**Hand-over note: cordless nail grinder for pets**

The customer sells grooming goods to pet owners and small salons. Clippers frighten many animals and cut the quick, so they want a cordless, hand-held grinder that shortens and smooths claws. They plan 100,000 a year. It sells at the cheaper end of the middle range, so cost counts in every choice.

**Use**
- Claws: cats and small dogs up to 4 mm thick, medium dogs up to 8 mm, large dogs up to 12 mm.
- Fur and pads must be kept off the spinning part. Any shield that has to come off does so by hand, in seconds, and never works loose.
- At least two speeds, between 5,000 and 10,000 rpm.
- Normal push is 1 N. A jerking paw may put 5 N sideways on the grinding bit or its shield, without damage.
- If hair jams it, it cuts out within 5 seconds.
- The on-off control acts within 0.5 mm and at 1.5 to 3 N, wherever the finger lands on it.
- Noise at most 60 dB(A) at 0.3 m.

**Size and power**
- At most 185 mm long, 45 mm across and 160 g. It stands upright on the table between claws.
- At least 2.5 hours on the lowest speed. Recharged within 4 hours from a 5 V USB-C lead.
- The battery needs UN 38.3 papers for shipping.

**Upkeep**
- Worn bits are replaced with ordinary rotary bits with a plain 3 mm shank. Owners should manage this without tools.
- Indoor use, in claw dust, which must stay out of the motor. It is brushed and wiped dry, never rinsed. No open joint should run along the grip.

**Design reasoning**

## What the claw asks of the drive

A bought diamond drum, 14 mm across and 9 mm high, suits the claws and comes on the required 3 mm shank. With a drag coefficient of about 0.5, a 1 N push takes 1 × 0.5 × 7 = 3.5 mNm. A size 370 motor with 20 mNm at stall and 8,500 rpm free then holds 8,500 × (1 − 3.5 / 20) = 7,000 rpm. One with 10 mNm would sink to 5,500, which leaves no room for a lower step above 5,000. It needs no gears, which also helps the noise.

The motor gives 3.7 V / 890 rad/s = 4.2 mNm per ampere, so a full stall would draw 4.8 A from a small cell. The controller therefore holds it to 2.4 A, or 10 mNm. At full speed that is still 2.4 / 0.75 = 3.2 times the cell's hourly capacity, which the supplier's rating has to allow. The drum stalls at 10 / (0.5 × 7) = 2.9 N, so 5 N is a load to survive, not to grind with.

The worst jerk lands on the drum's far end, 28.2 mm beyond the motor's face. The 2 mm shaft then sees 5 × 28.2 / 0.785 = 180 MPa, under the 235 MPa at which even mild steel yields. The everyday 1 N makes 36 MPa, too little to tire a turning shaft.

## Fitting cell, motor and hand into one stick

| Choice | Taken | Alternative, and why it loses |
|---|---|---|
| Layout | cell, motor and drum end to end | Cell beside motor: 14.5 + 24.4 + two 2 mm walls = 42.9 mm. The 2.1 mm left under the 45 mm limit can't hold a 1.5 mm chassis wall and the bore's draft, 1.85 mm over the cell's length |
| Cell | 14500, 750 mAh, 21 g | 18650 at about 47 g: the tool reaches 163 g. A 10440 of 350 mAh: 1.3 Wh / 0.8 W = 1.6 h |
| Drum support | the motor's own bushes | Separate spindle with two bearings: about 15 mm longer, which still fits, but it adds parts and an alignment that 180 MPa doesn't call for; ordinary long shanks do |
| Housing | tube with a chassis slid in | Two half shells: fewer large parts, but a joint along the whole grip |
| Bit holding | set screw | Friction grip: no tool, but see below |

The hand sets the length, not the parts: the grip fields are 80 mm long, and there is spare room between cell and motor. The tool is 165 mm long and 40.5 mm across its base.

## Holding a plain 3 mm shank

A plain shank has no groove for a clip. A friction grip that just carries 10 mNm at a radius of 1.49 mm has 6.7 N of friction. At stall the torque uses all of it, and nothing keeps the bit from walking out. A stronger grip would depend on each maker's shank size and on dust.

I take a brass sleeve with an M2.5 set screw. The sleeve is 5.5 mm across, which would leave only 1.25 mm of thread, so it has a 9 mm head that buries a 3 mm screw. The price is a hex key, and that misses the wish for a change without tools. A collet with a hand-turned nut and a shaft lock must replace the screw, on its own spindle in two bearings, with the motor moved down into the spare room. Ordinary shanks are often 30 mm long, and a bore 22 mm deeper on the motor's own shaft would let 5 N sway the drum's end by more than 0.6 × (28.2 + 22) / 28.2 = 1.07 mm, up against the guard.

## A shield for three sizes of claw

The guard has a small port, 5 mm wide at its foot and 6.5 at the top, and a round port 13 mm wide that also opens over the drum's gritted end. An 11 mm port would do for medium dogs, but it is 1 mm too narrow for a 12 mm claw, and with the guard off fur and pads could meet the drum. So medium and large dogs share the 13 mm port. The price is 2.5 mm of room on each side of an 8 mm claw, where a small pad has to be tested.

A screw thread would take several turns, and a plain push fit could be pulled off by a paw. A bayonet frees in 40 degrees. The drum turns clockwise seen from its tip, which is also the guard's closing direction, so drag tightens it. Two sprung tongues in the collar hold the lugs.

Drum and guard stand at least 1.09 mm apart at the side, and 0.8 mm at the drum's end. The drum's end sways an estimated 0.6 mm under 5 N, still to be tested, with the guard leaning in by its 0.3 mm of play at the lugs.

## Lengths that don't fight

Base cap and collar both screw down on the chassis, on seats 137 mm apart. If they also clamped the handle, any scatter in its length would leave a screw joint loose or stretch the chassis. So the handle stands on the cap, and a 0.3 mm seam under the collar takes the scatter. Eight crush ribs on the handle's spigot, 0.08 mm tight a side, take out the rattle.

## Keeping dust from the motor

The collar is a closed dome. The bayonet's windows open only into a cup above it, which can be brushed out. A tube round the sleeve passes through the dome, and the sleeve's head covers the tube's mouth at 0.6 mm and slings dust away. There are no vents.

## Button and power

The button hangs on two moulded arms behind a tinted panel. It has 0.25 mm of free travel, then 0.25 mm of switch stroke. A bulkhead on the chassis takes the push to the handle's wall.

The charger is linear. At 300 mA it sheds (5 − 3) × 0.3 = 0.6 W on an empty cell; a faster charge would heat the closed handle more. A shunt in the motor's circuit lets the controller hold the current to 2.4 A, see a stall and cut the power.

## Pieces and how they are made

At 100,000 a year, moulds pay for every shaped plastic part.

| Piece | Material | Process, and what it asks |
|---|---|---|
| Handle | ABS | moulded; core leaves by the wide end, so the bore has 1 degree of draft; slides for grip grooves and panel recess |
| Base cap | ABS | moulded, straight pull; gate scar in a dimple underneath |
| Collar | ABS | moulded; two slides form the bayonet's windows |
| Guard | ABS | moulded, straight pull; ports open upward, a slot over each lug |
| Panel | tinted PC | moulded; gate hidden under its foot |
| Button | ABS | moulded; flange and foot follow the panel's curved back |
| Chassis | ABS | moulded; open to one side, floor windows under the cell's hoops; a slide at each end for the tube and the screw holes |
| Sleeve | brass C360 | turned, with both bores in one chucking; cross hole drilled and tapped |
| Pad | foam | die cut |
| Board | FR4 | etched; surface parts on one side |

Bought: drum, motor, protected cell with thermistor, tactile switch, two M3 × 4 screws, the set screw, six 2.2 × 6.5 screws and wire, plus the board's USB-C socket, lights, charger and controller, which are not drawn.

## Order of assembly

1. Screw the motor to the chassis and press the sleeve on its shaft, down to a 0.6 mm shim on the tube.
2. Screw on the board with its switch and solder the motor leads. Add pad and cell, and connect the cell.
3. Slide the chassis into the handle, then screw on the base cap.
4. Press on the collar until it seats, and only then drive its screws.
5. Stake the button to the panel and stick the panel in its recess. Run thin adhesive into the gap round the panel, clear of the button.
6. Fit the drum, tighten the set screw and twist on the guard.

## Check against the brief

| Target | Verdict |
|---|---|
| Claws of 4, 8 and 12 mm | met: 5 mm at the small port's foot, and a 13 mm port for the other two |
| Fur and pads kept off | the guard stays on for every claw, as the large port is 13 − 12 = 1 mm wider than the thickest; to be tested, as long fur can still enter a port, and a small pad may enter the large one |
| Shield off by hand, stays on | 40 degree twist; holding force and tongue life to be tested, against a jerk that twists it open with 5 × 9.5 = 48 mNm |
| Two speeds, 5,000 to 10,000 rpm | not shown yet: full speed is 8,500 free and 7,000 under a 1 N push; firmware is to set the lower step at 6,600 free, which loses the same 8,500 × 3.5 / 20 = 1,500 and holds 5,100, just 2% clear on a guessed drag; a full cell at 4.2 V gives 8,500 × 4.2 / 3.7 = 9,650 free, which leaves under 4% for the motor's scatter; all steps must be set anew from measured drag and scatter; the motor's cell current and running time have to be tested |
| 5 N jerk | shaft 180 MPa; on the guard's tip it puts 5 × 27.5 / 24.85 = 5.5 N on a lug, about 1 MPa, where ABS yields near 40; sway and bush wear to be tested |
| Jam cut-out in 5 s | to be tested with the firmware |
| Control: 0.5 mm, 1.5 to 3 N anywhere | missed: 0.5 mm and about 2.9 N at the centre, but a low switch and chassis play can add 0.25 mm, and a press on the rim needs an estimated 1 mm; a switch seated in the handle itself, put in from outside and wired to the board, must replace the button, its own plunger passing through the panel: 0.25 mm of stroke and no chassis play; at 2.6 N it leaves 0.4 N for scatter, so the force has to be tested under a fingertip, which also rests on the panel |
| 60 dB(A) | to be tested |
| 185 mm, 45 mm, 160 g | met: 165, 40.5, 137 |
| Stands upright | met: the flat foot reaches at least 15.8 mm from the axis, even beside the plug's recess; even if its mass centre were 100 mm up, it would tip only past 8 degrees |
| 2.5 h running | 2.8 Wh / 0.8 W = 3.5 h when it runs mostly free; a steady 1 N push at 5,100 rpm takes 1.9 W at the shaft and 0.83² × 0.77 = 0.5 W as heat in the motor's winding, at least 2.4 W in all, which leaves under 1.2 h, a miss if the customer means 2.5 h under push; that has to be asked, and a cell of at least 2.4 × 2.5 = 6 Wh must then replace this one, within the 160 g, with a charger of about 0.6 A to keep to 4 hours, its heat to be tested; the mean draw is to be tested, as is the motor's draw when free, of which 2.5 h allows 2.8 / 2.5 = 1.1 W |
| 4 h charging | 750 / 300 = 2.5 h plus the tail, about 3 h; to be tested |
| UN 38.3 | to be shown by the cell supplier's papers |
| Ordinary bits with a plain 3 mm shank | missed in part: the 3.00 mm bore takes the shank, but is only 8.3 mm deep, so the guard fits only over bits with a shank of about 8 mm and a head no larger than the drum |
| Bit change without tools | missed: hex key |
| Dust kept from motor | to be tested; the tube's mouth is shielded, not sealed, and there are gaps round the button and the USB socket, and at the seam under the collar |
| No open joint along the grip | met: the handle is one tube, and thin adhesive fills the 0.15 mm gap that would otherwise run open along each side of the panel, with only the film behind it |
| Cost | not costed; moulds, parts and labour must be priced for 100,000 a year before release |

## A collet and a switch still to design

The collet with its shaft lock and spindle, and the switch seated in the handle, are not in the model that follows. Release waits for both, as the moulds depend on them.

The socket is in the base, so the tool lies down to charge.

design.py (build123d, millimetres) builds the pieces and their assembly, and ends with product, the parts list, where each made piece names the folder of its shop programs. Its other words: bodies: what moves as one, the first standing still; joins: how the copies of a body hold; joints: a tree, each at 0 in the pose drawn; after: joints that move first; holds_by: the pair that keeps a setting, or hand, or load; stops: copies that meet at the end of a range; followers: pushed along until they touch; cables: drawn only; order: each copy with the way it comes from, and how far; show: about six seconds of the product at work; set: formed after fitting; comes_out: pulls right out; limbs: a latch, tab or flap that bends as part of its piece; yearly: how many are made in a year; spec: the ratings, loads, sizes and flows of such a product; turn: leaves its place by turning.

FILE: design.py
"""Cordless pet nail grinder: a battery motor spins a diamond drum inside a twist-off guard."""
from math import atan, degrees, radians, tan

from build123d import *

LENGTH = 165  # a name that ends in _Z is a height above the floor
DRAFT, PLAY, ROOT_R = 1, 0.15, 0.4  # of the mouldings: degrees, play a side, inside corners
WALL, THIN_WALL, RIB = 2, 1.5, 1
SHUT_OFF = 3  # degrees of lean on the edges along which a mould's cavity shuts on its core

# Handle and base cap
BASE_D, BASE_H, BASE_CHAMFER = 40.5, 3.5, 3
NECK_D, NECK_Z = 37, 116
GRIP_Z, GRIP_L, GRIP_W, GRIP_TOP_W, GRIP_R = 19, 80, 28, 24.5, 10
GROOVE_W, GROOVE_DEEP = 0.5, 0.3
SPIGOT_H, SPIGOT_BORE, TRACK_L, LIP_H, KEY_W, KEY_H = 5, 31, 16, 4, 1.2, 3
SEAM = 0.3  # under the collar's rim: collar and base cap both seat on the chassis, and this gap takes the scatter of the lengths
CRUSH_RIBS, CRUSH_R, CRUSH = 8, 0.8, 0.08  # pointed ribs on the spigot, CRUSH tight a side in the collar
PLUG_W, PLUG_H, PLUG_DEEP, RECESS, DIMPLE_D = 13, 7, 0.9, 0.6, 6  # recesses for the grip of a USB Type-C plug and for the gate's scar

# Panel and button
PANEL_W, PANEL_L, PANEL_TOP_R, PANEL_FOOT_R, PANEL_Z = 13, 43, 4.5, 6, 36.5
BUTTON_D, BUTTON_Z, BUTTON_PROUD, DISH_D, DISH_DEEP = 10.5, 48, 0.3, 8.5, 0.5
SYMBOL_D, SYMBOL_LINE, SYMBOL_DEEP = 4.5, 0.6, 0.2
PANEL_T, FILM, WINDOW_D = 1, 0.1, 3.4  # the panel, its adhesive film and the windows for the LEDs behind it
SCAR_W, SCAR_L = 3.4, 1.5  # room under the panel's foot for the scar of its gate
FLANGE_W, FLANGE_R, SKIRT_H, STEM_D, IDLE = 10.8, 1.5, 2.6, 2.4, 0.25  # the button has IDLE of free travel before it meets the switch
ARM_W, ARM_T, ARM_L, FOOT_W, FOOT_L = 1.2, 1, 8, 5.8, 4.4  # the two spring arms of the button, and their foot
PEG_D, PEG_HEAD_D, PEG_HEAD_H = 1.4, 2.4, 0.6  # the panel's peg, staked in that foot
LED_Z = (55, 36, 29, 22)  # running, second speed, third speed, charging

# Collar; its heights count from its rim
COLLAR_D, COLLAR_TOP_D, COLLAR_H, SHOULDER_H = 38, 36, 18, 1
RING_D, RING_H = 30, 21.5
COLLAR_WALL, DOME_D, DOME_H, FLOOR_H = 1.7, 27.2, 23.2, 26  # a closed dome over the motor
NOSE_D, NOSE_BORE, NOSE_H = 21.3, 17.2, 33  # the ring on it that carries the guard

# Guard; its heights count from its rim
BEAD, BEAD_H, BAND_H, CONE_H = 0.3, 0.8, 2.5, 5.5
STEP_D, STEP_H, TIP_D = 24, 14.5, 19
PORT_W, PORT_FOOT_W, PORT_H, PORT_R, PORT_ANGLE = 6.5, 5, 8, 1, -13
SLOT_W, SLOT_H = 1.5, 9.5
GUARD_WALL, ROOF, BIG_PORT_D, BIG_PORT_H = 1.2, 1, 13, 7
LUG_R, LUG_H, TWIST, ENTRY_W, FLARE = 9.85, 4, 40, 3, 1.2  # bayonet
TONGUE_R, TONGUE_GAP, DETENT = 9.7, 0.7, 0.3  # a sprung detent holds each lug at its stop
ON_RAMP, OFF_RAMP = 35, 20  # the detent's flanks; the lug leaves toward the tongue's root, so that flank is the flatter one

# Drive
DRUM_D, DRUM_H, DRUM_R, ROOF_GAP = 14, 9, 0.5, 0.8
HOLLOW_D, HOLLOW_DEEP, HUB_D, SHANK_D, SHANK_L = 12, 7, 5, 2.98, 8  # the standard 3 mm shank of rotary bits
SLEEVE_D, SLEEVE_L, CHAMFER, BORE_D, BORE_L, PILOT_D, PILOT_L = 5.5, 17, 0.3, 3, 8.3, 2.8, 8.8
HEAD_D, HEAD_H, HEAD_GAP, SET_D, SET_L = 9, 5, 0.6, 2.5, 3  # the sleeve's head takes the set screw, and slings dust off the tube under it
MOTOR_D, MOTOR_L, MOTOR_Z, MOTOR_HOLES, MOTOR_TAP = 24.4, 30.8, 135, 17, 2  # size 370 can: two M3 holes that take 2 mm of screw
MOTOR_BOSS_D, MOTOR_BOSS_H, TERMINALS, TERMINAL_H = 6.4, 1.7, 18.3, 3.5
SHAFT_D, SHAFT_L, KNURL_D, KNURL_L = 2, 10.5, 2.04, 5.5  # the knurl is 0.04 tight in the sleeve

# Chassis, cell and board
CHASSIS_W, RAIL_H, RAIL_END_Z, GUSSET_L, FOOT_Z, END_PLAY = 28, 9, 132.5, 10, 9.5, 0.5
CRADLE_D, CRADLE_Z, PLATE_T, RELIEF, LANDS, MOTOR_SCREW_HOLE = 27.2, 94, 2.2, 0.2, 4.8, 3.4  # for the motor and its M3 screws
TUBE_D, SEAT_D, COLLAR_SCREWS = 9.2, 11, 14.2  # the tube round the sleeve, and the seat at its foot that the collar is screwed down on
HOOP_Z, TUNNEL_L = (21, 48), 7.5
CELL_D, CELL_L = 14.5, 53  # protected 14500 cell
PAD_W, PAD_L, PAD_R, PAD_T, PAD_SQUEEZE = 5, 16, 1, 1.5, 0.45
BOARD_W, BOARD_T, BOARD_R, BOARD_Y, BOARD_FOOT_Z, BOARD_TOP_Z = 22, 1.2, 2, -10.5, 2.2, 77
CELL_PADS_Z, MOTOR_PADS_Z, PAD_PITCH, WIRE_WINDOW, WIRE_NOTCH = 69.5, 74, 3.6, 11, 6
USB_W, USB_H, USB_Z = 8.94, 3.26, 1  # shell and mouth of a USB Type-C receptacle
SWITCH_W, SWITCH_BODY_H, SWITCH_H, PLUNGER_D, STROKE = 6, 3.5, 5, 3.5, 0.25  # 6 x 6 x 5 tactile switch
POST_Z, BASE_SCREWS = (13.5, 61), 22
BOSS_D, WELL_D, SCREW_HOLE, BOARD_HOLE, PILOT_HOLE, PILOT_DEEP = 4.8, 4.8, 2.4, 2.5, 1.8, 6  # for 2.2 screws

GUARD_Z = NECK_Z + RING_H
GUARD_H = LENGTH - GUARD_Z
TAIL_Z, SEAT_Z = MOTOR_Z - MOTOR_L, NECK_Z + FLOOR_H - THIN_WALL
SLEEVE_TOP_Z = LENGTH - ROOF - ROOF_GAP - DRUM_H
LUG_ANGLE = degrees(atan(SLOT_W / 2 / LUG_R))
WINDOW_H = RING_H + SLOT_H + 2 * PLAY - FLOOR_H
CELL_Z, CELL_H = BASE_H + END_PLAY, PAD_T - PAD_SQUEEZE + CELL_D / 2
CELL_Y = CELL_H - RAIL_H / 2
POST_H = -BOARD_Y - RAIL_H / 2
SWITCH_Y = BOARD_Y - BOARD_T - SWITCH_H
ARM_ROOT = FLANGE_W / 2 + ARM_L  # below the button's centre
PEG_Y, PANEL_FOOT_Y = -ARM_ROOT - FOOT_L / 2, PANEL_Z - PANEL_L / 2 - BUTTON_Z
UPWARD, OUTWARD = (Align.CENTER, Align.MIN), (Align.MIN, Align.CENTER)


def lean(height, angle=DRAFT):
    return height * tan(radians(angle))


def handle_r(z):
    return (BASE_D + (NECK_D - BASE_D) * (z - BASE_H) / (NECK_Z - BASE_H)) / 2


def bore_r(z):
    return BASE_D / 2 - WALL - lean(z - BASE_H)


def collar_r(height):
    return (COLLAR_D + (COLLAR_TOP_D - COLLAR_D) * height / COLLAR_H) / 2


FRONT = Plane((0, -handle_r(BUTTON_Z), BUTTON_Z), (1, 0, 0), (0, -1, 0))  # the handle's face at the button
DECK = Plane((0, -RAIL_H / 2, 0), (-1, 0, 0), (0, 1, 0))  # the face of the chassis that the cell lies on
BOARD = Plane((0, BOARD_Y, 0), (1, 0, 0), (0, -1, 0))
CRADLE_END = Plane((0, -RAIL_H / 2, CRADLE_Z)).rotated((-SHUT_OFF, 0, 0))  # the lower end of the motor's cradle


def section(*points):
    """A half section through (radius, height) points; a third number rounds that corner."""
    with BuildSketch(Plane.XZ) as half:
        Polygon(*[p[:2] for p in points], align=None)
        for p in points:
            if p[2:]:
                fillet(half.vertices().sort_by_distance(p[:2])[0], p[2])
    return half.sketch


def barrel(inset=0):
    """The handle's cone, so far under its skin."""
    with BuildPart() as cone:
        revolve(section((0, BASE_H), (BASE_D / 2 - inset, BASE_H), (NECK_D / 2 - inset, NECK_Z), (0, NECK_Z)), Axis.Z)
    return cone.part


def panel_outline(gap=0):
    with BuildSketch() as outline:
        with Locations((0, PANEL_Z - BUTTON_Z)):
            Rectangle(PANEL_W + 2 * gap, PANEL_L + 2 * gap)
        fillet(outline.vertices().group_by(Axis.Y)[0], PANEL_FOOT_R + gap)
        fillet(outline.vertices().group_by(Axis.Y)[-1], PANEL_TOP_R + gap)
    return outline.sketch


def handle_room():
    taper, top = NECK_Z - 2 * WALL, NECK_Z + SPIGOT_H
    with BuildPart() as room:
        revolve(section((0, BASE_H), (bore_r(BASE_H) + ROOT_R, BASE_H), (bore_r(BASE_H + ROOT_R), BASE_H + ROOT_R), (bore_r(taper), taper, 5),
                        (SPIGOT_BORE / 2 + lean(SPIGOT_H), NECK_Z, 5), (SPIGOT_BORE / 2, top), (0, top)), Axis.Z)
        with BuildSketch(Plane.XY.offset(top)):
            with GridLocations(CHASSIS_W + 2 * THIN_WALL, RAIL_H + 2 * PLAY + THIN_WALL, 2, 2):  # ribs between which the chassis slides
                Rectangle(5, THIN_WALL)
            with Locations((0, MOTOR_D / 2 + PLAY)):  # this one steadies the motor, and stops a chassis that is the wrong way round
                Rectangle(THIN_WALL, 5, align=UPWARD)
        extrude(amount=-TRACK_L, taper=DRAFT, mode=Mode.SUBTRACT)
    return room.part


def make_handle():
    shoulder, taper = NECK_Z - SEAM, degrees(atan(collar_r(0) - collar_r(1)))
    foot, top = (collar_r(height) - COLLAR_WALL - PLAY for height in (-SEAM, SPIGOT_H))
    with BuildPart() as grooves:  # round each grip field
        with BuildSketch(Plane.YZ) as field:
            Polygon((-GRIP_W / 2, GRIP_Z), (GRIP_W / 2, GRIP_Z), (GRIP_TOP_W / 2, GRIP_Z + GRIP_L), (-GRIP_TOP_W / 2, GRIP_Z + GRIP_L), align=None)
            fillet(field.vertices(), GRIP_R)
            offset(amount=-GROOVE_W, mode=Mode.SUBTRACT)
        extrude(amount=BASE_D, both=True)
        add(barrel(GROOVE_DEEP), mode=Mode.SUBTRACT)
    with BuildPart() as recess:
        extrude(FRONT * panel_outline(PLAY), 2 * WALL, both=True)
        add(barrel(PANEL_T + FILM), mode=Mode.SUBTRACT)
        with BuildSketch(FRONT):  # openings for the button, the LEDs and the scar of the panel's gate
            RectangleRounded(FLANGE_W + 2 * PLAY, FLANGE_W + 2 * PLAY, FLANGE_R + PLAY)
            RectangleRounded(FOOT_W + 2 * PLAY, ARM_ROOT + FOOT_L + PLAY, RIB, align=(Align.CENTER, Align.MAX))
            with Locations(*[(0, z - BUTTON_Z) for z in LED_Z]):
                Circle(WINDOW_D / 2)
            with Locations((0, PANEL_FOOT_Y)):
                RectangleRounded(SCAR_W, 2 * SCAR_L, ROOT_R)
            add(panel_outline(PLAY), mode=Mode.INTERSECT)
        extrude(amount=-2 * WALL)
    with BuildPart() as handle:
        revolve(section((0, BASE_H), (BASE_D / 2, BASE_H), (handle_r(shoulder), shoulder), (foot, shoulder, ROOT_R),
                        (top, NECK_Z + SPIGOT_H), (0, NECK_Z + SPIGOT_H)), Axis.Z)
        with BuildSketch(Plane.XY.offset(shoulder)), PolarLocations(foot + PLAY + CRUSH - CRUSH_R, CRUSH_RIBS, 180 / CRUSH_RIBS):  # crush ribs
            RegularPolygon(CRUSH_R, 3)
        extrude(amount=SPIGOT_H, taper=taper / 2)  # their crests follow the collar's taper
        add([handle_room(), grooves.part, recess.part], mode=Mode.SUBTRACT)
        with BuildSketch(Plane.XY.offset(NECK_Z + SPIGOT_H - KEY_H)), PolarLocations(top, 2):  # notches for the collar's keys
            Rectangle(3 * WALL, KEY_W + 2 * PLAY)
        extrude(amount=KEY_H, taper=-DRAFT, mode=Mode.SUBTRACT)
    return handle.part


def make_base_cap():
    rim, lip, top, socket = BASE_D / 2, bore_r(BASE_H) - PLAY, BASE_H + LIP_H, (0, BOARD_Y - BOARD_T - USB_H / 2)
    with BuildPart() as cap:
        revolve(section((0, 0), (rim - BASE_CHAMFER, 0, 1), (rim, BASE_CHAMFER, 1), (rim, BASE_H), (lip, BASE_H, ROOT_R), (lip - lean(LIP_H), top, ROOT_R),
                        (lip - THIN_WALL + lean(top), top), (lip - THIN_WALL, THIN_WALL, ROOT_R), (0, THIN_WALL)), Axis.Z)
        with BuildSketch(Plane.XY.offset(THIN_WALL)):  # screw bosses, and a ring under the cell
            with GridLocations(BASE_SCREWS, 0, 2, 1):
                Circle(WELL_D / 2 + THIN_WALL)
            with Locations((0, CELL_Y)):
                Circle(CELL_D / 3)
                Circle(CELL_D / 3 - RIB, mode=Mode.SUBTRACT)
        extrude(amount=BASE_H - THIN_WALL, taper=DRAFT)
        fillet(cap.edges(Select.LAST).group_by(Axis.Z)[0], ROOT_R)
        with Locations(Plane.YX), GridLocations(0, BASE_SCREWS, 1, 2):
            CounterBoreHole(SCREW_HOLE / 2, WELL_D / 2, BASE_H - THIN_WALL)
        with BuildSketch(Plane.XY.offset(THIN_WALL)), Locations(socket):  # the floor steps up over the plug's recess
            RectangleRounded(PLUG_W + 2 * RIB, PLUG_H + 2 * RIB, 3 + RIB)
        extrude(amount=PLUG_DEEP - RECESS)
        with BuildSketch(), Locations(socket):
            RectangleRounded(USB_W + 3 * PLAY, USB_H + 3 * PLAY, 0.6)
        extrude(amount=WALL, mode=Mode.SUBTRACT)
        with BuildSketch(), Locations(socket):
            RectangleRounded(PLUG_W, PLUG_H, 3)
        extrude(amount=PLUG_DEEP, mode=Mode.SUBTRACT)
        Cylinder(DIMPLE_D / 2, 2 * RECESS, mode=Mode.SUBTRACT)
    return cap.part


def make_panel(staked=True):  # smoke-tinted, so that the LEDs shine through it
    head = Plane((0, PEG_Y, ARM_T - SKIRT_H))
    with BuildPart() as panel:
        extrude(panel_outline(), 2 * WALL, both=True)
        add(FRONT.to_local_coords(barrel()), mode=Mode.INTERSECT)
        add(FRONT.to_local_coords(barrel(PANEL_T)), mode=Mode.SUBTRACT)
        Hole(BUTTON_D / 2 + PLAY)
        with BuildSketch(head):  # peg for the button's foot
            Circle(PEG_D / 2)
        extrude(amount=SKIRT_H - ARM_T - PANEL_T / 2)
        with BuildSketch(head):  # its head, or the length that becomes it
            Circle((PEG_HEAD_D if staked else PEG_D) / 2)
        extrude(amount=-PEG_HEAD_H * (1 if staked else (PEG_HEAD_D / PEG_D)**2))
    return panel.part


def make_button():
    out, core, dish = BUTTON_D / 2, BUTTON_D / 2 - RIB, BUTTON_PROUD - DISH_DEEP
    back, stem, dish_r = dish - SYMBOL_DEEP - RIB, FRONT.origin.Y - SWITCH_Y + IDLE, DISH_D**2 / 8 / DISH_DEEP + DISH_DEEP / 2
    with BuildPart() as button:
        with BuildSketch(Plane.XY.offset(-SKIRT_H)):  # a flange and a foot that bear on the back of the panel
            RectangleRounded(FLANGE_W, FLANGE_W, FLANGE_R)
            Circle(out - RIB / 2, mode=Mode.SUBTRACT)
            with Locations((0, PEG_Y)):
                Rectangle(FOOT_W, FOOT_L)
            fillet(vertices().group_by(Axis.Y)[0], RIB)
        extrude(amount=SKIRT_H)
        add(FRONT.to_local_coords(barrel(PANEL_T)), mode=Mode.INTERSECT)
        with BuildSketch(Plane.XY.offset(-SKIRT_H)), Locations((0, -ARM_ROOT)), GridLocations(FOOT_W - ARM_W, 0, 2, 1):  # spring arms
            Rectangle(ARM_W, ARM_L, align=UPWARD)
        extrude(amount=ARM_T)
        fillet(button.edges(Select.LAST).filter_by(Axis.X).group_by(Axis.Z)[-1], ARM_T / 4)
        with Locations(Plane((0, PEG_Y, -SKIRT_H), z_dir=(0, 0, -1))):
            CounterBoreHole(PEG_D / 2 + 0.05, PEG_HEAD_D / 2 + PLAY, ARM_T)
        revolve(section((0, stem), (STEM_D / 2, stem), (STEM_D / 2, back, ROOT_R), (core / 2, back), (core, back + DISH_DEEP, ROOT_R),
                        (core, -SKIRT_H), (out, -SKIRT_H), (out, BUTTON_PROUD, 0.4), (0, BUTTON_PROUD)), Axis.Z)
        with Locations((0, 0, dish + dish_r)):
            Sphere(dish_r, rotation=(90, 0, 0), mode=Mode.SUBTRACT)
        with BuildSketch(Plane.XY.offset(dish - SYMBOL_DEEP)):  # moulded relief in the dish
            Circle(SYMBOL_D / 2)
            Circle(SYMBOL_D / 2 - SYMBOL_LINE, mode=Mode.SUBTRACT)
            with Locations((0, SYMBOL_D / 3)):
                Rectangle(3 * SYMBOL_LINE, SYMBOL_D / 2, mode=Mode.SUBTRACT)
                SlotCenterToCenter(SYMBOL_D / 2, SYMBOL_LINE, rotation=90)
        extrude(amount=DISH_DEEP, mode=Mode.SUBTRACT)
    return button.part


def collar_room():
    skirt, ring, dome = COLLAR_D / 2 - COLLAR_WALL, RING_D / 2 - GUARD_WALL, DOME_D / 2 - GUARD_WALL
    shoulder, knee, floor = COLLAR_H - THIN_WALL, RING_H - COLLAR_WALL, FLOOR_H - THIN_WALL
    with BuildPart() as room:
        revolve(section((0, 0), (skirt + ROOT_R, 0), (collar_r(ROOT_R) - COLLAR_WALL, ROOT_R), (collar_r(shoulder) - COLLAR_WALL, shoulder, ROOT_R),
                        (ring + lean(BAND_H), shoulder + SHOULDER_H, ROOT_R), (ring, knee, 1), (dome, knee + ring - dome, 1),
                        (dome - lean(WALL), floor - WALL, 1), (dome - WALL, floor, 1), (0, floor)), Axis.Z)
        with BuildSketch(Plane.XY.offset(SPIGOT_H - KEY_H + 2 * PLAY)), PolarLocations(SPIGOT_BORE / 2, 2):  # keys against turning
            Rectangle(2 * WALL, KEY_W, align=OUTWARD)
        extrude(amount=COLLAR_H, taper=-DRAFT / 2, mode=Mode.SUBTRACT)
    return room.part


def dust_cup():  # the room inside the nose: open above, and shut off from the works by its floor
    with BuildPart() as cup:
        with BuildSketch(Plane.XY.offset(FLOOR_H)):
            Circle(NOSE_BORE / 2 - lean(NOSE_H - FLOOR_H))
            with GridLocations(COLLAR_SCREWS, 0, 2, 1):  # room for the screws' heads
                Circle(WELL_D / 2 - PLAY)
        extrude(amount=NOSE_H - FLOOR_H, taper=-DRAFT)
    return cup.part


def sector(r, foot, top, start, end):
    """All outside a radius, between two heights and two angles counted from the front."""
    with BuildPart() as ring:
        revolve(section((r, foot), (NOSE_D, foot), (NOSE_D, top), (r, top)).rotate(Axis.Z, start - 90), Axis.Z, end - start)
    return ring.part

def bayonet():  # a flared entry, then a window under a roof; the tongue in the window carries the detent
    end, top, tongue, tongue_h = TWIST + LUG_ANGLE, FLOOR_H + WINDOW_H, FLOOR_H + TONGUE_GAP, WINDOW_H - 2 * TONGUE_GAP
    high, side = LUG_R + DETENT - TONGUE_R + 0.1, SLOT_W / 2 + PLAY
    on, off = (high / tan(radians(ramp)) for ramp in (ON_RAMP, OFF_RAMP))
    with BuildPart() as cut:
        with BuildSketch(Plane.XZ.rotated((0, 0, TWIST))):
            Polygon((side - ENTRY_W, FLOOR_H), (side, FLOOR_H), (side, NOSE_H - FLARE), (side + FLARE, NOSE_H),
                    (side - ENTRY_W - FLARE, NOSE_H), (side - ENTRY_W, NOSE_H - FLARE), align=None)
        extrude(amount=NOSE_D)
        add(sector(TONGUE_R, FLOOR_H, NOSE_H, 0, 90), mode=Mode.INTERSECT)
        add(sector(TONGUE_R - THIN_WALL, FLOOR_H, top, -LUG_ANGLE, end))
        add(sector(TONGUE_R - WALL, tongue, tongue + tongue_h, LUG_ANGLE / 4, end + 1), mode=Mode.SUBTRACT)
        add(sector(TONGUE_R, FLOOR_H, top, -LUG_ANGLE, end + 1))
        with BuildSketch(Plane.XY.offset(tongue)), PolarLocations(LUG_R + DETENT, 1, 1.9 * LUG_ANGLE - 90):
            Polygon((0, 0), (-high, on), (-high, -off), align=None)
        extrude(amount=tongue_h, mode=Mode.SUBTRACT)
        add(sector(TONGUE_R - THIN_WALL, FLOOR_H, top, -LUG_ANGLE, LUG_ANGLE / 4))  # the detent ends with the tongue's tip
    return cut.part


def make_collar():
    ring, dome, nose = RING_D / 2, DOME_D / 2, NOSE_D / 2
    with BuildPart() as collar:
        revolve(section((0, 0), (COLLAR_D / 2, 0), (COLLAR_TOP_D / 2, COLLAR_H, 1), (ring + lean(BAND_H), COLLAR_H + SHOULDER_H, ROOT_R),
                        (ring, RING_H, ROOT_R), (dome, RING_H), (dome - lean(DOME_H - RING_H), DOME_H, 1), (nose, FLOOR_H),
                        (nose - lean(NOSE_H - FLOOR_H), NOSE_H, ROOT_R), (0, NOSE_H)), Axis.Z)
        add([collar_room(), dust_cup()], mode=Mode.SUBTRACT)
        with PolarLocations(0, 2):
            add(bayonet(), mode=Mode.SUBTRACT)
        Hole(TUBE_D / 2 + 0.1)  # it centres the chassis's tube
        with GridLocations(COLLAR_SCREWS, 0, 2, 1):
            Hole(SCREW_HOLE / 2)
    return collar.part

def guard_room():
    band, step, tip = (d / 2 - GUARD_WALL for d in (RING_D, STEP_D, TIP_D))
    drop = GUARD_WALL * tan(radians(22.5))
    with BuildPart() as room:
        revolve(section((0, 0), (band + lean(BAND_H), 0), (band, BAND_H - drop, ROOT_R), (step, CONE_H - drop, 1.5),
                        (step - lean(STEP_H - CONE_H), STEP_H - ROOF, ROOT_R), (tip, STEP_H + SHOULDER_H - GUARD_WALL, 1),
                        (tip - lean(GUARD_H - STEP_H), GUARD_H - ROOF, ROOT_R), (0, GUARD_H - ROOF)), Axis.Z)
    return room.part


def guard_slots():  # one over each lug
    top = STEP_H + SHOULDER_H + ROOT_R
    flare = lean(top - SLOT_H, SHUT_OFF)
    with BuildPart() as slots:
        with BuildSketch(Plane.XY.offset(SLOT_H)), PolarLocations(LUG_R, 2, 90):
            Rectangle(2 * WALL, SLOT_W, align=OUTWARD)
        extrude(amount=GUARD_H, taper=-DRAFT / 2)
        with BuildSketch(Plane.XY.offset(top)), PolarLocations(LUG_R - flare, 2, 90):  # on the inside each flares up through the shoulder
            RectangleRounded(RIB + 2 * flare, SLOT_W + 2 * flare, ROOT_R, align=OUTWARD)
        extrude(amount=SLOT_H - top, taper=SHUT_OFF)
    return slots.part


def guard_ports():
    sill, face = GUARD_H - PORT_H, Plane.XZ.rotated((0, 0, PORT_ANGLE)).offset(DRUM_D / 2)
    with BuildPart() as big_port:  # for medium and large dogs, at the back
        revolve(section((0, -BIG_PORT_H), (BIG_PORT_D / 2 - 0.5, -BIG_PORT_H, 3), (BIG_PORT_D / 2, 0), (0, 0)), Axis.Z)
    with BuildPart() as ports:
        with BuildSketch(face) as port:  # for cats and small dogs
            Polygon((-PORT_FOOT_W / 2, sill), (PORT_FOOT_W / 2, sill), (PORT_W / 2, GUARD_H), (-PORT_W / 2, GUARD_H), align=None)
            fillet(port.vertices().group_by(Axis.Y)[0], PORT_R)
        extrude(amount=TIP_D / 2)
        split(bisect_by=Plane(face.location * Location((0, GUARD_H), (-SHUT_OFF, 0, 0))))  # its back leans
        with Locations((0, 0, GUARD_H)), PolarLocations(TIP_D / 2 - GUARD_WALL, 1, PORT_ANGLE + 90):
            add(big_port.part)
    return ports.part


def make_guard():
    ring, step, tip, shoulder = RING_D / 2, STEP_D / 2, TIP_D / 2, STEP_H + SHOULDER_H
    with BuildPart() as guard:
        revolve(section((0, 0), (ring + BEAD, 0), (ring + BEAD, BEAD_H - BEAD), (ring + lean(BAND_H), BEAD_H), (ring, BAND_H, 1), (step, CONE_H, 1),
                        (step - lean(STEP_H - CONE_H), STEP_H, 1), (tip, shoulder, ROOT_R), (tip - lean(GUARD_H - shoulder), GUARD_H, 0.8), (0, GUARD_H)), Axis.Z)
        add([guard_room(), guard_slots(), guard_ports()], mode=Mode.SUBTRACT)
        with BuildSketch(Plane.XY.offset(SLOT_H)), PolarLocations(LUG_R, 2, 90):  # bayonet lugs
            Rectangle(THIN_WALL, SLOT_W, align=OUTWARD)
        extrude(amount=-LUG_H, taper=DRAFT / 2)
    return guard.part


def tunnels(wall=0):  # the room under the two hoops that hold the cell, open through the floor and grown by a wall
    centre = THIN_WALL + CELL_H
    with BuildPart() as arches:
        with BuildSketch(Plane.XY.offset(-THIN_WALL)), Locations(*[(0, z) for z in HOOP_Z]):
            Rectangle(CELL_D + 2 * (PLAY + wall + lean(centre, SHUT_OFF)), TUNNEL_L - wall)
        extrude(amount=centre + CELL_D / 2 + wall, taper=SHUT_OFF)
        fillet(arches.edges().filter_by(Axis.Y).group_by(Axis.Z)[-1], CELL_D / 2 + wall)
    return arches.part


def seat_relief():  # it gives the plate's underside draft, and leaves a rim and two lands under the screws' heads square for the motor
    with BuildPart() as relief:
        with BuildSketch(Plane((0, 0, MOTOR_Z + RELIEF)).rotated((DRAFT / 2, 0, 0))):
            SlotCenterPoint((0, MOTOR_D / 2), (0, 0), MOTOR_D - 2 * RIB)
            with GridLocations(LANDS, 0, 2, 1):
                Rectangle(RIB, 4 * MOTOR_D, mode=Mode.SUBTRACT)
        extrude(amount=-RIB)
    return relief.part


def motor_mount():  # a half shell, and on it the plate that the motor is screwed to, with the tube round the sleeve
    shell, can, plate, tube, bore = CRADLE_D / 2, MOTOR_D / 2 + PLAY, CRADLE_D / 2 - THIN_WALL, TUBE_D / 2, MOTOR_BOSS_D / 2 + 0.03
    deck, top = MOTOR_Z + PLATE_T, SLEEVE_TOP_Z - HEAD_H - HEAD_GAP
    with BuildPart() as mount:
        revolve(section((can, CRADLE_Z), (shell, CRADLE_Z), (shell, MOTOR_Z - 2 * WALL), (shell - lean(2 * WALL), deck - THIN_WALL), (plate, deck),
                        (plate - RIB, deck), (plate - RIB, MOTOR_Z), (can, MOTOR_Z, ROOT_R)), Axis.Z, -180)
        split(bisect_by=CRADLE_END)
        revolve(section((0, MOTOR_Z), (plate, MOTOR_Z), (plate, deck), (0, deck)), Axis.Z)
        add(seat_relief(), mode=Mode.SUBTRACT)
        with BuildSketch(Plane.XY.offset(SEAT_Z)):
            Circle(SEAT_D / 2)
            SlotCenterToCenter(COLLAR_SCREWS, BOSS_D)
        extrude(amount=deck - SEAT_Z, taper=-DRAFT)
        revolve(section((0, SEAT_Z), (tube, SEAT_Z), (tube - lean(top - SEAT_Z) / 2, top), (0, top)), Axis.Z)
        revolve(section((0, MOTOR_Z), (bore, MOTOR_Z), (bore + lean(top - MOTOR_Z) / 2, top), (0, top)), Axis.Z, mode=Mode.SUBTRACT)  # it centres the motor's boss
        with Locations((0, 0, SEAT_Z)):
            with GridLocations(COLLAR_SCREWS, 0, 2, 1):
                Hole(PILOT_HOLE / 2, SEAT_Z - MOTOR_Z)
            with GridLocations(0, MOTOR_HOLES, 1, 2):
                Hole(MOTOR_SCREW_HOLE / 2, SEAT_Z - MOTOR_Z)
    return mount.part


def make_chassis():  # it lies on DECK, with y along the handle
    bulkhead, window = CELL_Z + CELL_L + END_PLAY, CRADLE_Z - WALL
    foot = Plane((0, BASE_H, RAIL_H / 2), (1, 0, 0), (0, 1, 0))
    with BuildPart() as chassis:
        with BuildSketch(), Locations((0, bulkhead)):  # bulkhead: it stops the cell, and takes the button's push to the handle's wall
            Rectangle(CHASSIS_W - THIN_WALL, THIN_WALL, align=UPWARD)
            Rectangle(WIRE_NOTCH, THIN_WALL, align=UPWARD, mode=Mode.SUBTRACT)
        extrude(amount=BASE_D, taper=DRAFT / 2)
        with BuildSketch(), Locations((0, bulkhead)):  # its legs beside the board keep the switch off the button
            Rectangle(CHASSIS_W - RIB, THIN_WALL, align=UPWARD)
            Rectangle(BOARD_W + 4 * PLAY, THIN_WALL, align=UPWARD, mode=Mode.SUBTRACT)
        extrude(amount=-2 * POST_H, taper=DRAFT / 2)
        add(DECK.to_local_coords(barrel(handle_r(bulkhead) - bore_r(bulkhead) + PLAY)), mode=Mode.INTERSECT)
        with BuildSketch():  # floor, with gussets beside the motor and a window for the wires
            with Locations((0, FOOT_Z)):
                Rectangle(CHASSIS_W, window + GUSSET_L - FOOT_Z, align=UPWARD)
            with Locations((0, window)):
                RectangleRounded(MOTOR_D - RIB, MOTOR_L, THIN_WALL, align=UPWARD, mode=Mode.SUBTRACT)
            with Locations((0, CELL_PADS_Z - WALL)):
                RectangleRounded(WIRE_WINDOW, WIRE_WINDOW, WALL, align=UPWARD, mode=Mode.SUBTRACT)
        extrude(amount=-THIN_WALL)
        with BuildSketch():  # foot wall with a gap for the cell, and rails
            with Locations((0, FOOT_Z)):
                Rectangle(CHASSIS_W, RAIL_END_Z - FOOT_Z, align=UPWARD)
                Rectangle(CELL_D + 4 * PLAY, WALL, align=UPWARD, mode=Mode.SUBTRACT)
            with Locations((0, FOOT_Z + THIN_WALL)):
                RectangleRounded(CHASSIS_W - 2 * THIN_WALL, MOTOR_Z, RIB, align=UPWARD, mode=Mode.SUBTRACT)
        extrude(amount=RAIL_H, taper=DRAFT)
        chamfer(chassis.edges().filter_by(Axis.X).group_by(Axis.Y)[-2], 2 * WALL)  # lead-in for the handle's ribs
        fillet(chassis.edges().filter_by(lambda edge: edge.length > 2 * WALL and edge.is_interior), ROOT_R)
        with BuildSketch(Plane.XY.offset(-POST_H)):  # posts and rests for the board
            with Locations(*[(0, z) for z in POST_Z]):
                Circle(BOSS_D / 2)
            with Locations((0, POST_Z[0])), GridLocations(BOARD_W - 4 * RIB, 0, 2, 1):
                Rectangle(RIB, POST_Z[1] - POST_Z[0], align=UPWARD)
        extrude(amount=POST_H - THIN_WALL, taper=-DRAFT / 2)
        fillet(chassis.edges(Select.LAST).group_by(Axis.Z)[-1], ROOT_R)
        with BuildSketch(foot), GridLocations(BASE_SCREWS, 0, 2, 1):  # bosses for the base cap
            Circle(BOSS_D / 2)
        extrude(amount=FOOT_Z + RIB - BASE_H, taper=-DRAFT)
        fillet(chassis.edges(Select.LAST).group_by(Axis.Y)[-1], ROOT_R)
        add(tunnels(THIN_WALL))
        fillet(chassis.edges(Select.NEW), ROOT_R)
        add(tunnels(), mode=Mode.SUBTRACT)
        with BuildSketch(foot), GridLocations(BASE_SCREWS, 0, 2, 1):
            Circle(PILOT_HOLE / 2)
        with BuildSketch(Plane.XY.offset(-POST_H)), Locations(*[(0, z) for z in POST_Z]):
            Circle(PILOT_HOLE / 2)
        extrude(amount=PILOT_DEEP, taper=DRAFT / 2, mode=Mode.SUBTRACT)
        add(DECK.to_local_coords(motor_mount()))
    return chassis.part


def make_drum():  # its side and its closed end carry the grit
    drum, hollow, hub, shank = DRUM_D / 2, HOLLOW_D / 2, HUB_D / 2, SHANK_D / 2
    with BuildPart() as bit:
        revolve(section((0, -SHANK_L), (shank - CHAMFER, -SHANK_L), (shank, CHAMFER - SHANK_L), (shank, 0), (hub, 0), (hub, HOLLOW_DEEP, 1),
                        (hollow, HOLLOW_DEEP, 1), (hollow, 0), (drum, 0, DRUM_R), (drum, DRUM_H, DRUM_R), (0, DRUM_H)), Axis.Z)
    return bit.part


def make_sleeve():
    head, out, bore, pilot, seat = (d / 2 for d in (HEAD_D, SLEEVE_D, BORE_D, PILOT_D, SHAFT_D))
    with BuildPart() as sleeve:
        revolve(section((seat + CHAMFER, -SLEEVE_L), (out - CHAMFER, -SLEEVE_L), (out, CHAMFER - SLEEVE_L), (out, -HEAD_H), (head, -HEAD_H),
                        (head, -CHAMFER), (head - CHAMFER, 0), (bore + CHAMFER, 0), (bore, -CHAMFER), (bore, -BORE_L), (pilot, -BORE_L), (pilot, -PILOT_L),
                        (seat, -PILOT_L - (pilot - seat) / tan(radians(59))), (seat, CHAMFER - SLEEVE_L)), Axis.Z)
        with Locations(Plane.XZ.offset(head)), Locations((0, -HEAD_H / 2)):  # thread for the set screw
            Hole(SET_D / 2, head)
    return sleeve.part


def make_pad():
    with BuildPart() as pad:
        with BuildSketch():
            RectangleRounded(PAD_W, PAD_L, PAD_R)
        extrude(amount=PAD_T)
    return pad.part


def make_board():
    with BuildPart() as board:
        with BuildSketch(), Locations((0, BOARD_FOOT_Z)):
            RectangleRounded(BOARD_W, BOARD_TOP_Z - BOARD_FOOT_Z, BOARD_R, align=UPWARD)
        extrude(amount=BOARD_T)
        with Locations(*[(0, z) for z in POST_Z]):
            Hole(BOARD_HOLE / 2)
    return board.part


def make_motor():
    can, boss, tail = MOTOR_D / 2, MOTOR_BOSS_D / 2, -MOTOR_L - MOTOR_BOSS_H
    with BuildPart() as motor:
        revolve(section((0, tail), (boss, tail), (boss, -MOTOR_L), (can, -MOTOR_L), (can, 0, 0.6), (boss, 0), (boss, MOTOR_BOSS_H), (0, MOTOR_BOSS_H)), Axis.Z)
        Hole(SHAFT_D / 2 + 0.02)
        with GridLocations(0, MOTOR_HOLES, 1, 2):
            Hole(1.5, MOTOR_TAP + END_PLAY)
        with BuildSketch(Plane.XY.offset(-MOTOR_L)), GridLocations(TERMINALS, 0, 2, 1):
            Rectangle(0.4, 2)
        extrude(amount=-TERMINAL_H)
    return motor.part


def make_motor_shaft():
    plain, knurl, start, tail = SHAFT_D / 2, KNURL_D / 2, SHAFT_L - KNURL_L, -MOTOR_L - MOTOR_BOSS_H
    with BuildPart() as shaft:
        revolve(section((0, tail), (plain, tail), (plain, start), (knurl, start), (knurl, SHAFT_L, CHAMFER), (0, SHAFT_L)), Axis.Z)
    return shaft.part


def make_cell():
    with BuildPart() as cell:
        revolve(section((0, 0), (CELL_D / 2, 0, 0.5), (CELL_D / 2, CELL_L, 0.5), (0, CELL_L)), Axis.Z)
    return cell.part


def make_switch():
    with BuildPart() as switch:
        with BuildSketch():
            Rectangle(SWITCH_W, SWITCH_W)
        extrude(amount=SWITCH_BODY_H)
        with BuildSketch(), GridLocations(SWITCH_W + 1.5, 4.5, 2, 2):  # solder legs
            Rectangle(1.5, 0.7)
        extrude(amount=0.3)
        with Locations((0, 0, SWITCH_BODY_H)):
            Hole(PLUNGER_D / 2 + 0.05, SWITCH_BODY_H / 2 + STROKE)
    return switch.part


def make_plunger():  # the switch's dome returns it
    with BuildPart() as plunger:
        with BuildSketch(Plane.XY.offset(SWITCH_BODY_H / 2)):
            Circle(PLUNGER_D / 2)
        extrude(amount=SWITCH_H - SWITCH_BODY_H / 2)
    return plunger.part


def make_motor_screw():  # ISO 7045 M3 x 4
    with BuildPart() as screw:
        revolve(section((0, -4), (1.2, -4), (1.5, -3.7), (1.5, 0), (2.8, 0), (2.8, 1.3), (1.7, 2.4), (0, 2.4)), Axis.Z)
    return screw.part


def make_set_screw():  # ISO 4026 M2.5 x 3
    with BuildPart() as screw:
        revolve(section((0, -SET_L), (SET_D / 2 - CHAMFER, -SET_L), (SET_D / 2, CHAMFER - SET_L), (SET_D / 2, 0), (0, 0)), Axis.Z)
    return screw.part


def make_screw():  # 2.2 x 6.5 for plastics
    with BuildPart() as screw:
        revolve(section((0, -6.5), (0.2, -6.5), (1.1, -4.75), (1.1, 0), (2.1, 0), (2.1, 1.05), (1.4, 1.8), (0, 1.8)), Axis.Z)
    return screw.part


if __name__ == "__main__":
    screw, motor_screw = make_screw(), make_motor_screw()
    on_board = BOARD.offset(BOARD_T).location
    assembly = Compound(children=[
        Location() * make_handle(),  # Handle-1
        Location() * make_base_cap(),  # Base cap-1
        Location((0, 0, NECK_Z)) * make_collar(),  # Collar-1
        Location((0, 0, GUARD_Z)) * make_guard(),  # Guard-1
        FRONT.location * make_panel(),  # Panel-1
        FRONT.location * make_button(),  # Button-1
        DECK.location * make_chassis(),  # Chassis-1
        Location((0, 0, MOTOR_Z)) * make_motor(),  # Motor-1
        Location((0, 0, MOTOR_Z)) * make_motor_shaft(),  # Motor shaft-1
        Location((0, 0, SLEEVE_TOP_Z)) * make_sleeve(),  # Sleeve-1
        Location((0, -SHANK_D / 2 - SET_L, SLEEVE_TOP_Z - HEAD_H / 2), (90, 0, 0)) * make_set_screw(),  # Set screw-1
        Location((0, 0, SLEEVE_TOP_Z)) * make_drum(),  # Drum-1
        Location((0, CELL_Y, CELL_Z)) * make_cell(),  # Cell-1
        BOARD.location * make_board(),  # Board-1
        on_board * Pos(0, BUTTON_Z) * make_switch(),  # Switch-1
        on_board * Pos(0, BUTTON_Z) * make_plunger(),  # Switch plunger-1
        DECK.location * Pos(0, sum(HOOP_Z) / 2) * make_pad(),  # Pad-1
        *[Location((0, s * MOTOR_HOLES / 2, MOTOR_Z + PLATE_T)) * motor_screw for s in (-1, 1)],  # Motor screw
        *[on_board * Pos(0, z) * screw for z in POST_Z],  # Screw
        *[Location((s * BASE_SCREWS / 2, 0, BASE_H - THIN_WALL), (180, 0, 0)) * screw for s in (-1, 1)],  # Screw
        *[Location((s * COLLAR_SCREWS / 2, 0, NECK_Z + FLOOR_H)) * screw for s in (-1, 1)],  # Screw
    ])

MOTOR = "brushed DC motor size 370, 3.7 V 4 W, 8500 rpm free, 20 mNm at stall, 2 mm shaft with knurled end"  # the controller holds it to 10 mNm
SWITCH = "surface-mount tactile switch 6 x 6 x 5, height within 0.1, 2.6 N, 50 mA"
BIT = "electroplated diamond grinding bit 14 x 9, grit 120 on side and end, hollow back, nickel-plated plain 3 mm shank"
WHITE, BLACK = "#f4f4f5 plastic", "#0e0e0e plastic"
UP, DOWN, FORE, BACK, LEFT = [0, 0, 1], [0, 0, -1], [0, -1, 0], [0, 1, 0], [-1, 0, 0]
ROOT = Vector(0, -(NOSE_BORE / 2 + TONGUE_R) / 2, NECK_Z + FLOOR_H).rotate(Axis.Z, TWIST + LUG_ANGLE)  # of the front tongue
PRESS = degrees((IDLE + STROKE) / ARM_ROOT)  # the button's swing on its arms

product = {
    "name": "Cordless pet nail grinder",
    "yearly": 100000,
    "pieces": {
        "Handle": {"folder": "handle", "material": "ABS", "finish": WHITE},
        "Base cap": {"folder": "base_cap", "material": "ABS", "finish": WHITE},
        "Collar": {"folder": "collar", "material": "ABS", "finish": BLACK},
        "Guard": {"folder": "guard", "material": "ABS", "finish": BLACK},
        "Panel": {"folder": "panel", "material": "PC", "finish": "#1c1c1c plastic", "set": True},  # smoke-tinted, it passes the LEDs' light
        "Button": {"folder": "button", "material": "ABS", "finish": BLACK},
        "Chassis": {"folder": "chassis", "material": "ABS", "finish": BLACK},
        "Sleeve": {"folder": "sleeve", "material": "brass C360", "finish": "brass"},
        "Pad": {"folder": "pad", "material": "foam", "finish": "black foam"},
        "Board": {"folder": "board", "material": "FR4", "finish": "green"},
        "Drum": {"bought": BIT, "material": "steel", "finish": "nickel", "grams": 6},
        "Motor": {"bought": MOTOR, "material": "steel", "finish": "zinc steel", "grams": 44,
                  "threads": [{"male": False, "d": 3, "pitch": 0.5, "from": [0, y, 0], "to": [0, y, -MOTOR_TAP]} for y in (-MOTOR_HOLES / 2, MOTOR_HOLES / 2)]},
        "Motor shaft": {"bought": MOTOR, "material": "steel", "finish": "steel", "grams": 1},
        "Cell": {"bought": "Li-ion cell 14500, 3.7 V 750 mAh, with protection circuit, NTC thermistor and leads", "finish": "blue plastic", "grams": 21},
        "Switch": {"bought": SWITCH, "finish": BLACK, "grams": 0.2},
        "Switch plunger": {"bought": SWITCH, "finish": BLACK, "grams": 0.05},
        "Motor screw": {"bought": "ISO7045 M3x4"},  # this and the set screw are bought with a nylon locking patch on the thread
        "Set screw": {"bought": "ISO4026 M2.5x3"},
        "Screw": {"bought": "TAPPING 2.2x6.5"},
    },
    "bodies": {"frame": ["Handle-1"], "rotor": ["Motor shaft-1", "Sleeve-1", "Set screw-1", "Drum-1"], "guard": ["Guard-1"], "plunger": ["Switch plunger-1"]},
    "joins": [["Sleeve-1", "Motor shaft-1", "press"],  # over the knurl, with the shaft's tail on an anvil, down to a shim of HEAD_GAP on the tube
              ["Collar-1", "Handle-1", "press"],  # over the crush ribs, until it seats on the chassis; its screws follow
              ["Switch-1", "Board-1", "solder"], ["Panel-1", "Button-1", "stake"],
              ["Panel-1", "Handle-1", "glue"], ["Pad-1", "Chassis-1", "glue"]],  # self-adhesive films, and thin adhesive in the gap round the panel, not drawn

    "joints": [
        # The drum turns clockwise, so that a claw's drag tightens the guard
        {"name": "spin", "type": "hinge", "on": "frame", "moves": "rotor", "at": [0, 0, MOTOR_Z], "axis": DOWN},
        {"name": "guard", "type": "turn-slide", "on": "frame", "moves": "guard", "at": [0, 0, GUARD_Z], "axis": UP,
         "range": {"turn": [0, TWIST], "slide": [0, GUARD_H]}, "after": {"guard.turn": TWIST}, "comes_out": True, "holds_by": ["detent 1", "Guard-1"]},
        {"name": "dome", "type": "slide", "on": "frame", "moves": "plunger", "at": [0, SWITCH_Y, BUTTON_Z], "axis": BACK, "range": [0, STROKE]},
    ],
    "limbs": [{"name": "press", "of": "Button-1", "at": list(FRONT.from_local_coords((0, -ARM_ROOT, ARM_T / 2 - SKIRT_H))), "axis": LEFT, "range": [0, PRESS],
               "box": [[-FLANGE_W, 0.1 - ARM_ROOT, -2 * WALL], [FLANGE_W, FLANGE_W, WALL]]},
              *[{"name": f"detent {n}", "of": "Collar-1", "at": [s * ROOT.X, s * ROOT.Y, ROOT.Z], "axis": DOWN, "range": [0, 4],
                 "box": [[x, y, FLOOR_H + TONGUE_GAP / 2], [x + 6, y + 4.5, FLOOR_H + WINDOW_H - TONGUE_GAP / 2]]}
                for n, s, x, y in ((1, 1, 0, -10.5), (2, -1, -6, 6))]],
    "followers": [{"joint": "dome", "between": ["Switch plunger-1", "press"], "toward": -1},
                  *[{"joint": f"detent {n}", "between": [f"detent {n}", "Guard-1"], "toward": -1} for n in (1, 2)]],
    "stops": [{"joint": "press", "at": 0, "between": ["press", "Panel-1"]},
              {"joint": "dome", "at": STROKE, "between": ["Switch plunger-1", "Switch-1"]},
              *[{"joint": "guard.turn", "at": angle, "between": ["Guard-1", "Collar-1"]} for angle in (0, TWIST)]],
    "cables": [
        # The cell's plus, minus and thermistor leads, and the motor's two leads, all soldered through the board
        *[{"d": 1, "finish": f"{colour} plastic", "through": [["frame", [k * PAD_PITCH, BOARD_Y, CELL_PADS_Z], BACK],
                                                              ["frame", [k * PAD_PITCH / 2, CELL_Y, CELL_Z + CELL_L], DOWN]]}
          for k, colour in ((-1, "red"), (0, "black"), (1, "white"))],
        *[{"d": 1, "finish": f"{colour} plastic", "through": [["frame", [k * PAD_PITCH / 2, BOARD_Y, MOTOR_PADS_Z], BACK],
                                                              ["frame", [k * PAD_PITCH, 0, BOARD_TOP_Z + WALL], UP],
                                                              ["frame", [k * TERMINALS / 2, 0, TAIL_Z - TERMINAL_H], UP]]}
          for k, colour in ((-1, "red"), (1, "blue"))]],

    "order": [
        {"group": "circuit", "steps": [{"put": ["Board-1"]}, {"put": ["Switch-1", "Switch plunger-1"], "from": FORE, "travel": 10}]},
        {"group": "works", "steps": [{"put": ["Chassis-1"]}, {"put": ["Motor-1", "Motor shaft-1"], "path": [[0, 0, -SHAFT_L - END_PLAY], [0, 30, 0]]},
                                     {"put": ["Motor screw-1", "Motor screw-2"], "from": UP, "travel": 20}, {"put": ["Sleeve-1"], "from": UP, "travel": 15},
                                     {"put": ["@circuit"], "from": FORE, "travel": 15}, {"put": ["Screw-1", "Screw-2"], "from": FORE, "travel": 15},
                                     {"put": ["Pad-1"], "from": BACK, "travel": 25}, {"put": ["Cell-1"], "from": DOWN, "travel": CELL_L}]},
        {"group": "front", "steps": [{"put": ["Button-1"]}, {"put": ["Panel-1"], "from": FORE, "travel": 10}]},
        {"put": ["Handle-1"]},
        {"put": ["@works"], "from": DOWN, "travel": LENGTH},
        {"put": ["Base cap-1"], "from": DOWN, "travel": 15},
        {"put": ["Screw-3", "Screw-4"], "from": DOWN, "travel": 15},
        {"put": ["Collar-1"], "from": UP, "travel": 40},
        {"put": ["Screw-5", "Screw-6"], "from": UP, "travel": 25},
        {"put": ["@front"], "from": FORE, "travel": 10},
        {"put": ["Drum-1"], "from": UP, "travel": 15},
        {"put": ["Set screw-1"], "from": FORE, "travel": 10},
        {"put": ["Guard-1"], "turn": {"at": [0, 0, GUARD_Z], "axis": UP, "angle": TWIST}, "from": UP, "travel": 30},
    ],
    "show": [{"move": {"press": PRESS}, "seconds": 0.4}, {"light": True, "seconds": 0.2}, {"move": {"press": 0}, "seconds": 0.2},
             {"move": {"spin": 2880}, "seconds": 2.4, "steady": True},
             {"move": {"press": PRESS}, "seconds": 0.4}, {"light": False, "seconds": 0.2}, {"move": {"press": 0}, "seconds": 0.2},
             {"move": {"guard.turn": TWIST}, "seconds": 0.5}, {"move": {"guard.slide": GUARD_H}, "seconds": 0.8},
             {"move": {"guard.slide": 0}, "seconds": 0.8}, {"move": {"guard.turn": 0}, "seconds": 0.5}],
    "spec": {"size": [BASE_D, BASE_D, LENGTH], "grams": 137, "volts": 3.7, "watts": 0.8, "run_hours": 3,  # mean draw and hours at the low speed
             "work": [{"drive": "press", "by": "finger", "out": "dome", "travel": STROKE, "newtons": 2.6}],
             "loads": [{"on": "Drum-1", "newtons": 5, "way": BACK, "at": [0, -DRUM_D / 2, LENGTH - PORT_H / 2]}, {"joint": "spin", "newton_metres": 0.01}]},
}
